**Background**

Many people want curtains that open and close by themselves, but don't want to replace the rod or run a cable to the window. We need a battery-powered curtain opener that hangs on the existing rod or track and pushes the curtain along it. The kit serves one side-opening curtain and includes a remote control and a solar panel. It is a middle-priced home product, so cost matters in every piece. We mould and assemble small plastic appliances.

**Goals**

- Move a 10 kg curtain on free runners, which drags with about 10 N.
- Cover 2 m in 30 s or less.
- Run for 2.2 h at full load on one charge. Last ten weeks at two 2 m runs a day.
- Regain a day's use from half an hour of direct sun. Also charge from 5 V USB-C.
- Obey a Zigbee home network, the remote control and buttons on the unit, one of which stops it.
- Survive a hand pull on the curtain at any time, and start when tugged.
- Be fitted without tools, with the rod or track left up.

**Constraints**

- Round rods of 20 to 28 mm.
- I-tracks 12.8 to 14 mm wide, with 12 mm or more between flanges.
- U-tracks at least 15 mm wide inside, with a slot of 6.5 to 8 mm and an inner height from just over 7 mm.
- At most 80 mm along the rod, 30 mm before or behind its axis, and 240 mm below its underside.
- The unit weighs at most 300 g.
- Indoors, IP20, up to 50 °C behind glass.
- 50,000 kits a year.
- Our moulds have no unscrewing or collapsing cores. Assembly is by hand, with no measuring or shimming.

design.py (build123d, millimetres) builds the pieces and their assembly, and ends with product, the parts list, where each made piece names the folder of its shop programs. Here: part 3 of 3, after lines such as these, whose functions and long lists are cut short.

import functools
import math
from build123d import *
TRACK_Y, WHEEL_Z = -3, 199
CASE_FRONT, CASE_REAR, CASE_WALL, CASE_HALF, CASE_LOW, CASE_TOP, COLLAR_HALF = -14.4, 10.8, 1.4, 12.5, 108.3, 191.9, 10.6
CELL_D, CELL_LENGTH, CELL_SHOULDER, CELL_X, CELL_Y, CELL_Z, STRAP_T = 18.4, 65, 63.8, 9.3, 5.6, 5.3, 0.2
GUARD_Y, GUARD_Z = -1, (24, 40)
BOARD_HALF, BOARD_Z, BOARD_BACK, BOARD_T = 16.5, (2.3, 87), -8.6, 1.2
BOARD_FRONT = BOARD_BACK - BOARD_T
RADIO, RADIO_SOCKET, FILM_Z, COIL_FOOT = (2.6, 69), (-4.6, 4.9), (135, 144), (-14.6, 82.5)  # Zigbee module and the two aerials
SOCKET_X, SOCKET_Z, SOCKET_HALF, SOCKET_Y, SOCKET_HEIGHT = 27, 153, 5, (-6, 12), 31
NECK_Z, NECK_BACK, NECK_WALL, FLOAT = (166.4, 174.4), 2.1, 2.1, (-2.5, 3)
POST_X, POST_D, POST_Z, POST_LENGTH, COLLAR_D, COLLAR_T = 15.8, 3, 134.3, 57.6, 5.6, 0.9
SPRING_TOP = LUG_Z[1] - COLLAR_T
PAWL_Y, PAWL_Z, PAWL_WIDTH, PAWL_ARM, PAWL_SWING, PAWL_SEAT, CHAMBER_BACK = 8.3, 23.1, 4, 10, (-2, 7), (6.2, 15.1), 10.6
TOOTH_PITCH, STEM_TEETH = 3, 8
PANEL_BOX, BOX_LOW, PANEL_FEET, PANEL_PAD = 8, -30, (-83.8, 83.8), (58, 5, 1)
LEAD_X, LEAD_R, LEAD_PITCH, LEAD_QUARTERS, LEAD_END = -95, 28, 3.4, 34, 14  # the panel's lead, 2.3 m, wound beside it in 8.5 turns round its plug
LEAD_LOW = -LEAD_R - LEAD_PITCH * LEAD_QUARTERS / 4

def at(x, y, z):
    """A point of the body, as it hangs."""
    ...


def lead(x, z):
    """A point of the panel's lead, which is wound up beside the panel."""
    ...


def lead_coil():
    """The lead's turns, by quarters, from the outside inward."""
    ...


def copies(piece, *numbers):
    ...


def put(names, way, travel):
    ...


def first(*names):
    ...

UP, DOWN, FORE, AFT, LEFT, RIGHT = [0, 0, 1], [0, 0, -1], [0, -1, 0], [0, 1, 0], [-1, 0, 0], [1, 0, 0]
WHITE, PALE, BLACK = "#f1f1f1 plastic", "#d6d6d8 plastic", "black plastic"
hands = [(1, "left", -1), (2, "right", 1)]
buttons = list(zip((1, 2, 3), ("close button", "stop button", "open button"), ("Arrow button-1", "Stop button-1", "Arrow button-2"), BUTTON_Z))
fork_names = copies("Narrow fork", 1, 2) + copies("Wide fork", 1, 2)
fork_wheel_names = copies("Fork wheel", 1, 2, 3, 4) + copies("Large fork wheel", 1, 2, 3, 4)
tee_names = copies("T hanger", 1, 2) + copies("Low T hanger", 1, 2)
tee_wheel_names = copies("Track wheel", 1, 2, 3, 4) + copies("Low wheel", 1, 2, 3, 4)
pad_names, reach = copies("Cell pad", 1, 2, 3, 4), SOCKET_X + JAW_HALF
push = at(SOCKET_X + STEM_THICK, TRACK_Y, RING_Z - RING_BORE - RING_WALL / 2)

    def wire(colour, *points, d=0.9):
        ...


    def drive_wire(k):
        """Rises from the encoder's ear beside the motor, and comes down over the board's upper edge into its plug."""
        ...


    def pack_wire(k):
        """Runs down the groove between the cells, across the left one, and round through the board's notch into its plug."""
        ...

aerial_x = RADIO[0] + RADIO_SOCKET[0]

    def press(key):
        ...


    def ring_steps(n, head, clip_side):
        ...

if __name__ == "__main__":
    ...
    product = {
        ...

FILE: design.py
        "springs": [spring for n, hand, s in hands for spring in (
            {"copy": f"Clamp spring-{n}", "from": ["robot", at(s * POST_X, TRACK_Y, SPRING_TOP)], "to": ["yoke", at(s * POST_X, TRACK_Y, NECK_Z[1])]},
            {"copy": f"Pawl spring-{n}", "from": ["yoke", at(s * SOCKET_X, TRACK_Y + CHAMBER_BACK, SOCKET_Z + PAWL_SEAT[1])],
             "to": [f"{hand} pawl", at(s * SOCKET_X, TRACK_Y + PAWL_SEAT[0], SOCKET_Z + PAWL_SEAT[1])]})],
        # Rails: 5 V 1 A from the USB-C socket (charger or panel) to the TP4056; 3.7 V, 3 A at most, from the two cells through the protection module;
        # 3.3 V 600 mA from the AP2112 for the ESP32-C6 module, which is both controller and Zigbee radio, and for the 433 MHz receiver. While it waits, the
        # controller wakes receiver and encoder for a fiftieth of the time: an estimated 0.6 mA in all, or about four months with two runs of 2 m a day.
        # Motor: 1.35 A rated, by the outer two wires of the drive lead, from a DRV8833 with both bridges in parallel. The driver itself chops at 0.2 V across
        # its 0.12 ohm shunt, 1.67 A; the controller reads that shunt on an analogue input. Once under way, it takes 1.5 A, or Hall pulses at half their rate, as the
        # curtain's end. Driver, shunt and pack drop 0.5 V, so the rated load runs at 100 mm/s on a full pack and at 80 on a half-empty one.
        # Hall latches: controller inputs, by the drive lead's inner four wires. Pack: plus, minus and thermistor by the pack lead.
        # Buttons: controller inputs on the board; at the middle one the controller puts the driver to sleep, which cuts the motor off.
        # Aerials: Zigbee by the grey coaxial lead to the film on the gear housing, 24 mm above the motor's plate; 433 MHz by the coil on the board.
        "cables": [
            *[wire(colour, *drive_wire(k)) for k, colour in enumerate(("red", "black", "yellow", "green", "blue", "white"))],
            *[wire(colour, *pack_wire(k)) for k, colour in enumerate(("red", "black", "white"))],
            wire("red", ((0, CELL_Y - 3, CELL_Z + CELL_LENGTH - 0.15), FORE), ((0, GUARD_Y, CELL_Z + CELL_LENGTH - 4), DOWN), ((0, GUARD_Y, GUARD_Z[1]), DOWN)),
            wire("black", ((0, CELL_Y - 3, CELL_Z - 0.1), FORE), ((0.6, GUARD_Y + 0.6, CELL_Z + 4), UP), ((0.6, GUARD_Y + 0.6, GUARD_Z[0]), UP)),
            wire("grey", ((aerial_x, BOARD_FRONT - 1.7, RADIO[1] + RADIO_SOCKET[1] + 2.4), UP), ((aerial_x, BOARD_FRONT - 3, BOARD_Z[1] - 6), UP),
                 ((aerial_x, CASE_FRONT - 0.6, CASE_LOW - 6), UP), ((aerial_x, CASE_FRONT - 0.6, FILM_Z[0] + 1), UP), d=0.81),
            {"d": 2.8, "finish": WHITE, "through": [["room", lead(*p), way] for p, way in (
                ((0, BOX_LOW), DOWN), ((0, LEAD_LOW + 16), DOWN), ((-16, LEAD_LOW), LEFT), *lead_coil(), ((LEAD_X + LEAD_END, LEAD_END), DOWN))]},
        ],
        "order": [
            {"group": "motor", "steps": [first("Motor can-1", "Motor shaft-1"), put("Motor plate-1", UP, 14), put(copies("Lock washer", 1, 2), UP, 5), put(copies("Motor screw", 1, 2), UP, 10),
                                         put("Motor pinion-1", UP, 8), put("Encoder board-1", DOWN, 10), put("Encoder magnet-1", DOWN, 6)]},
            *[{"group": f"tread {n}", "steps": [first(f"Rim-{n}"), {"put": [f"Tyre-{n}"], "in_place": "poured"}]} for n in (1, 2)],
            {"group": "wheel", "steps": [first("Axle-1"), put("@tread 2", AFT, 12), put("Wheel gear-1", FORE, 16)]},
            {"group": "front housing", "steps": [first("Front housing-1"), put("Axle bush-1", AFT, 6), put("Film aerial-1", FORE, 4)]},
            # The upper idler goes onto its pin over the rear tread; the front tread is pressed on after it.
            {"group": "gearbox", "steps": [
                first("Rear housing-1"), put("Axle bush-2", FORE, 12), put(copies("Gear pin", 1, 2, 3, 4, 5), FORE, 20), put("Crown gear-1", FORE, 24), put("@motor", FORE, 32),
                put("Second gear-1", FORE, 22), put("Third gear-1", FORE, 20), put("Idler-1", FORE, 16), put("@wheel", FORE, 24), put("Idler-2", FORE, 16), put("@tread 1", FORE, 12),
                put("@front housing", FORE, 20), put(copies("Housing screw", 1, 2, 3, 4), AFT, 24)]},
            # A pawl rises in the empty stem way, where its spring is slack, and is then pushed back onto its pin's line. Each post is pushed home through its spring and clipped.
            *[{"group": f"{hand} pawl", "steps": [first(f"Pawl-{n}"), put(f"Pawl spring-{n}", AFT, 6)]} for n, hand, _ in hands],
            {"group": "yoke", "steps": [first("Socket yoke-1"), *[step for n, hand, s in hands for step in (
                {"put": [f"@{hand} pawl"], "path": [[0, -1.8, 0], [0, 0, -32]]}, put(f"Pawl pin-{n}", [s, 0, 0], 12),
                put(f"Clamp spring-{n}", UP, 10), put(f"Guide post-{n}", UP, 58), put(f"Post clip-{n}", AFT, 8))]]},
            {"group": "pack", "steps": [first("Cell strap-1"), put("Cell-1", UP, 5), put("Cell-2", UP, 70), put(copies("Cell insulator", 1, 2), UP, 5), put("Cell strap-2", UP, 5),
                                        put("Protection module-1", FORE, 8)]},
            *[{"group": f"switch {n}", "steps": [first(f"Switch body-{n}", f"Switch plunger-{n}")]} for n in (1, 2, 3)],
            {"group": "board", "steps": [first("Main board-1"), *[put(f"@switch {n}", FORE, 5) for n in (1, 2, 3)], put(["Drive socket-1", "Pack socket-1", "Radio module-1", "Coil aerial-1"], FORE, 8),
                                         put(["Charging socket-1", *pad_names], AFT, 8)]},
            # All that has a lead is fixed to the back plate, and plugged in from the open front, the pack last; no wire goes to a cover.
            {"group": "chassis", "steps": [
                first("Back plate-1"), put("@gearbox", FORE, 40), put(copies("Mount screw", 1, 2), AFT, 10), put("@pack", FORE, 26), put("Port cover-1", FORE, 12),
                put("@board", FORE, 12), put(copies("Board screw", 1, 2), FORE, 8), put("Aerial plug-1", FORE, 4), put("Drive plug-1", UP, 5.5), put("Pack plug-1", LEFT, 5.5),
                put("@yoke", FORE, 28), put("Head cover-1", FORE, 38), put("Head back-1", AFT, 10), put(copies("Long screw", 1, 2), AFT, 28)]},
            # The shell lies on its face, with the buttons in it.
            first("Lower shell-1"), put([cap for _, _, cap, _ in buttons], AFT, 36), put("@chassis", AFT, 38), put(copies("Long screw", 3, 4), AFT, 28),
            put(copies("Ring hanger", 1, 2), UP, 40), put("Curtain rod-1", UP, 40), *ring_steps(1, FORE, AFT), *ring_steps(2, FORE, AFT),
            *[step for n in (3, 4) for step in ({"group": f"ring {n}", "steps": [first(f"Ring hanger-{n}"), *ring_steps(n, RIGHT, LEFT)]}, put(f"@ring {n}", RIGHT, 1))],
            *[step for k, name in enumerate(fork_names) for step in (
                {"group": name, "steps": [first(name), *[step for n, way in ((2 * k + 1, LEFT), (2 * k + 2, RIGHT)) for step in (
                    put(fork_wheel_names[n - 1], UP, 16), put(f"Fork pin-{n}", way, 9))]]},
                put(f"@{name}", FORE, 20))],
            *[step for k, name in enumerate(tee_names) for step in (
                {"group": name, "steps": [first(f"T axle-{k + 1}"), put(tee_wheel_names[2 * k + 1], LEFT, 16), put(name, LEFT, 14), put(tee_wheel_names[2 * k], LEFT, 6)]},
                put(f"@{name}", FORE, 20))],
            {"group": "remote", "steps": [first("Remote base-1"), put("Remote board-1", FORE, 10), put("Battery lid-1", FORE, 10), put("Key plate-1", FORE, 10),
                                          put(copies("Remote screw", 1, 2, 3), AFT, 10)]},
            {"group": "panel", "steps": [first("Solar panel-1"), put(copies("Panel pad", 1, 2), AFT, 5)]},
            put("@remote", FORE, 20), put("Panel plug-1", FORE, 20), put("@panel", FORE, 20),
        ],
        "show": [
            *[{"move": {"left hanger": teeth * TOOTH_PITCH, "right hanger": teeth * TOOTH_PITCH, "yoke": lift}, "seconds": 0.35} for teeth, lift in ((2, FLOAT[0]), (1, FLOAT[0]), (0, 0))],
            *press("open button"), {"move": {"wheel": 700}, "seconds": 1.25, "steady": True},
            *press("close button"), {"move": {"wheel": -500}, "seconds": 2.15, "steady": True},
            *press("open button"), {"move": {"wheel": 0}, "seconds": 0.9, "steady": True}, *press("stop button"),
        ],
        "stands": False,
        "mounted": ["Curtain rod-1", "Solar panel-1", "Remote base-1", *copies("Ring hanger", 3, 4), *fork_names, *tee_names],
        "spec": {"grams": 487, "volts": 3.7, "watts": 5, "ip": 20, "run_hours": 2.2,
                 "work": [{"drive": "wheel", "by": "motor", "out": "travel", "travel": 63, "newtons": 10, "rated": 188}],
                 "loads": [{"on": "Ring hanger-2", "newtons": 10, "way": LEFT, "at": push}]},
    }
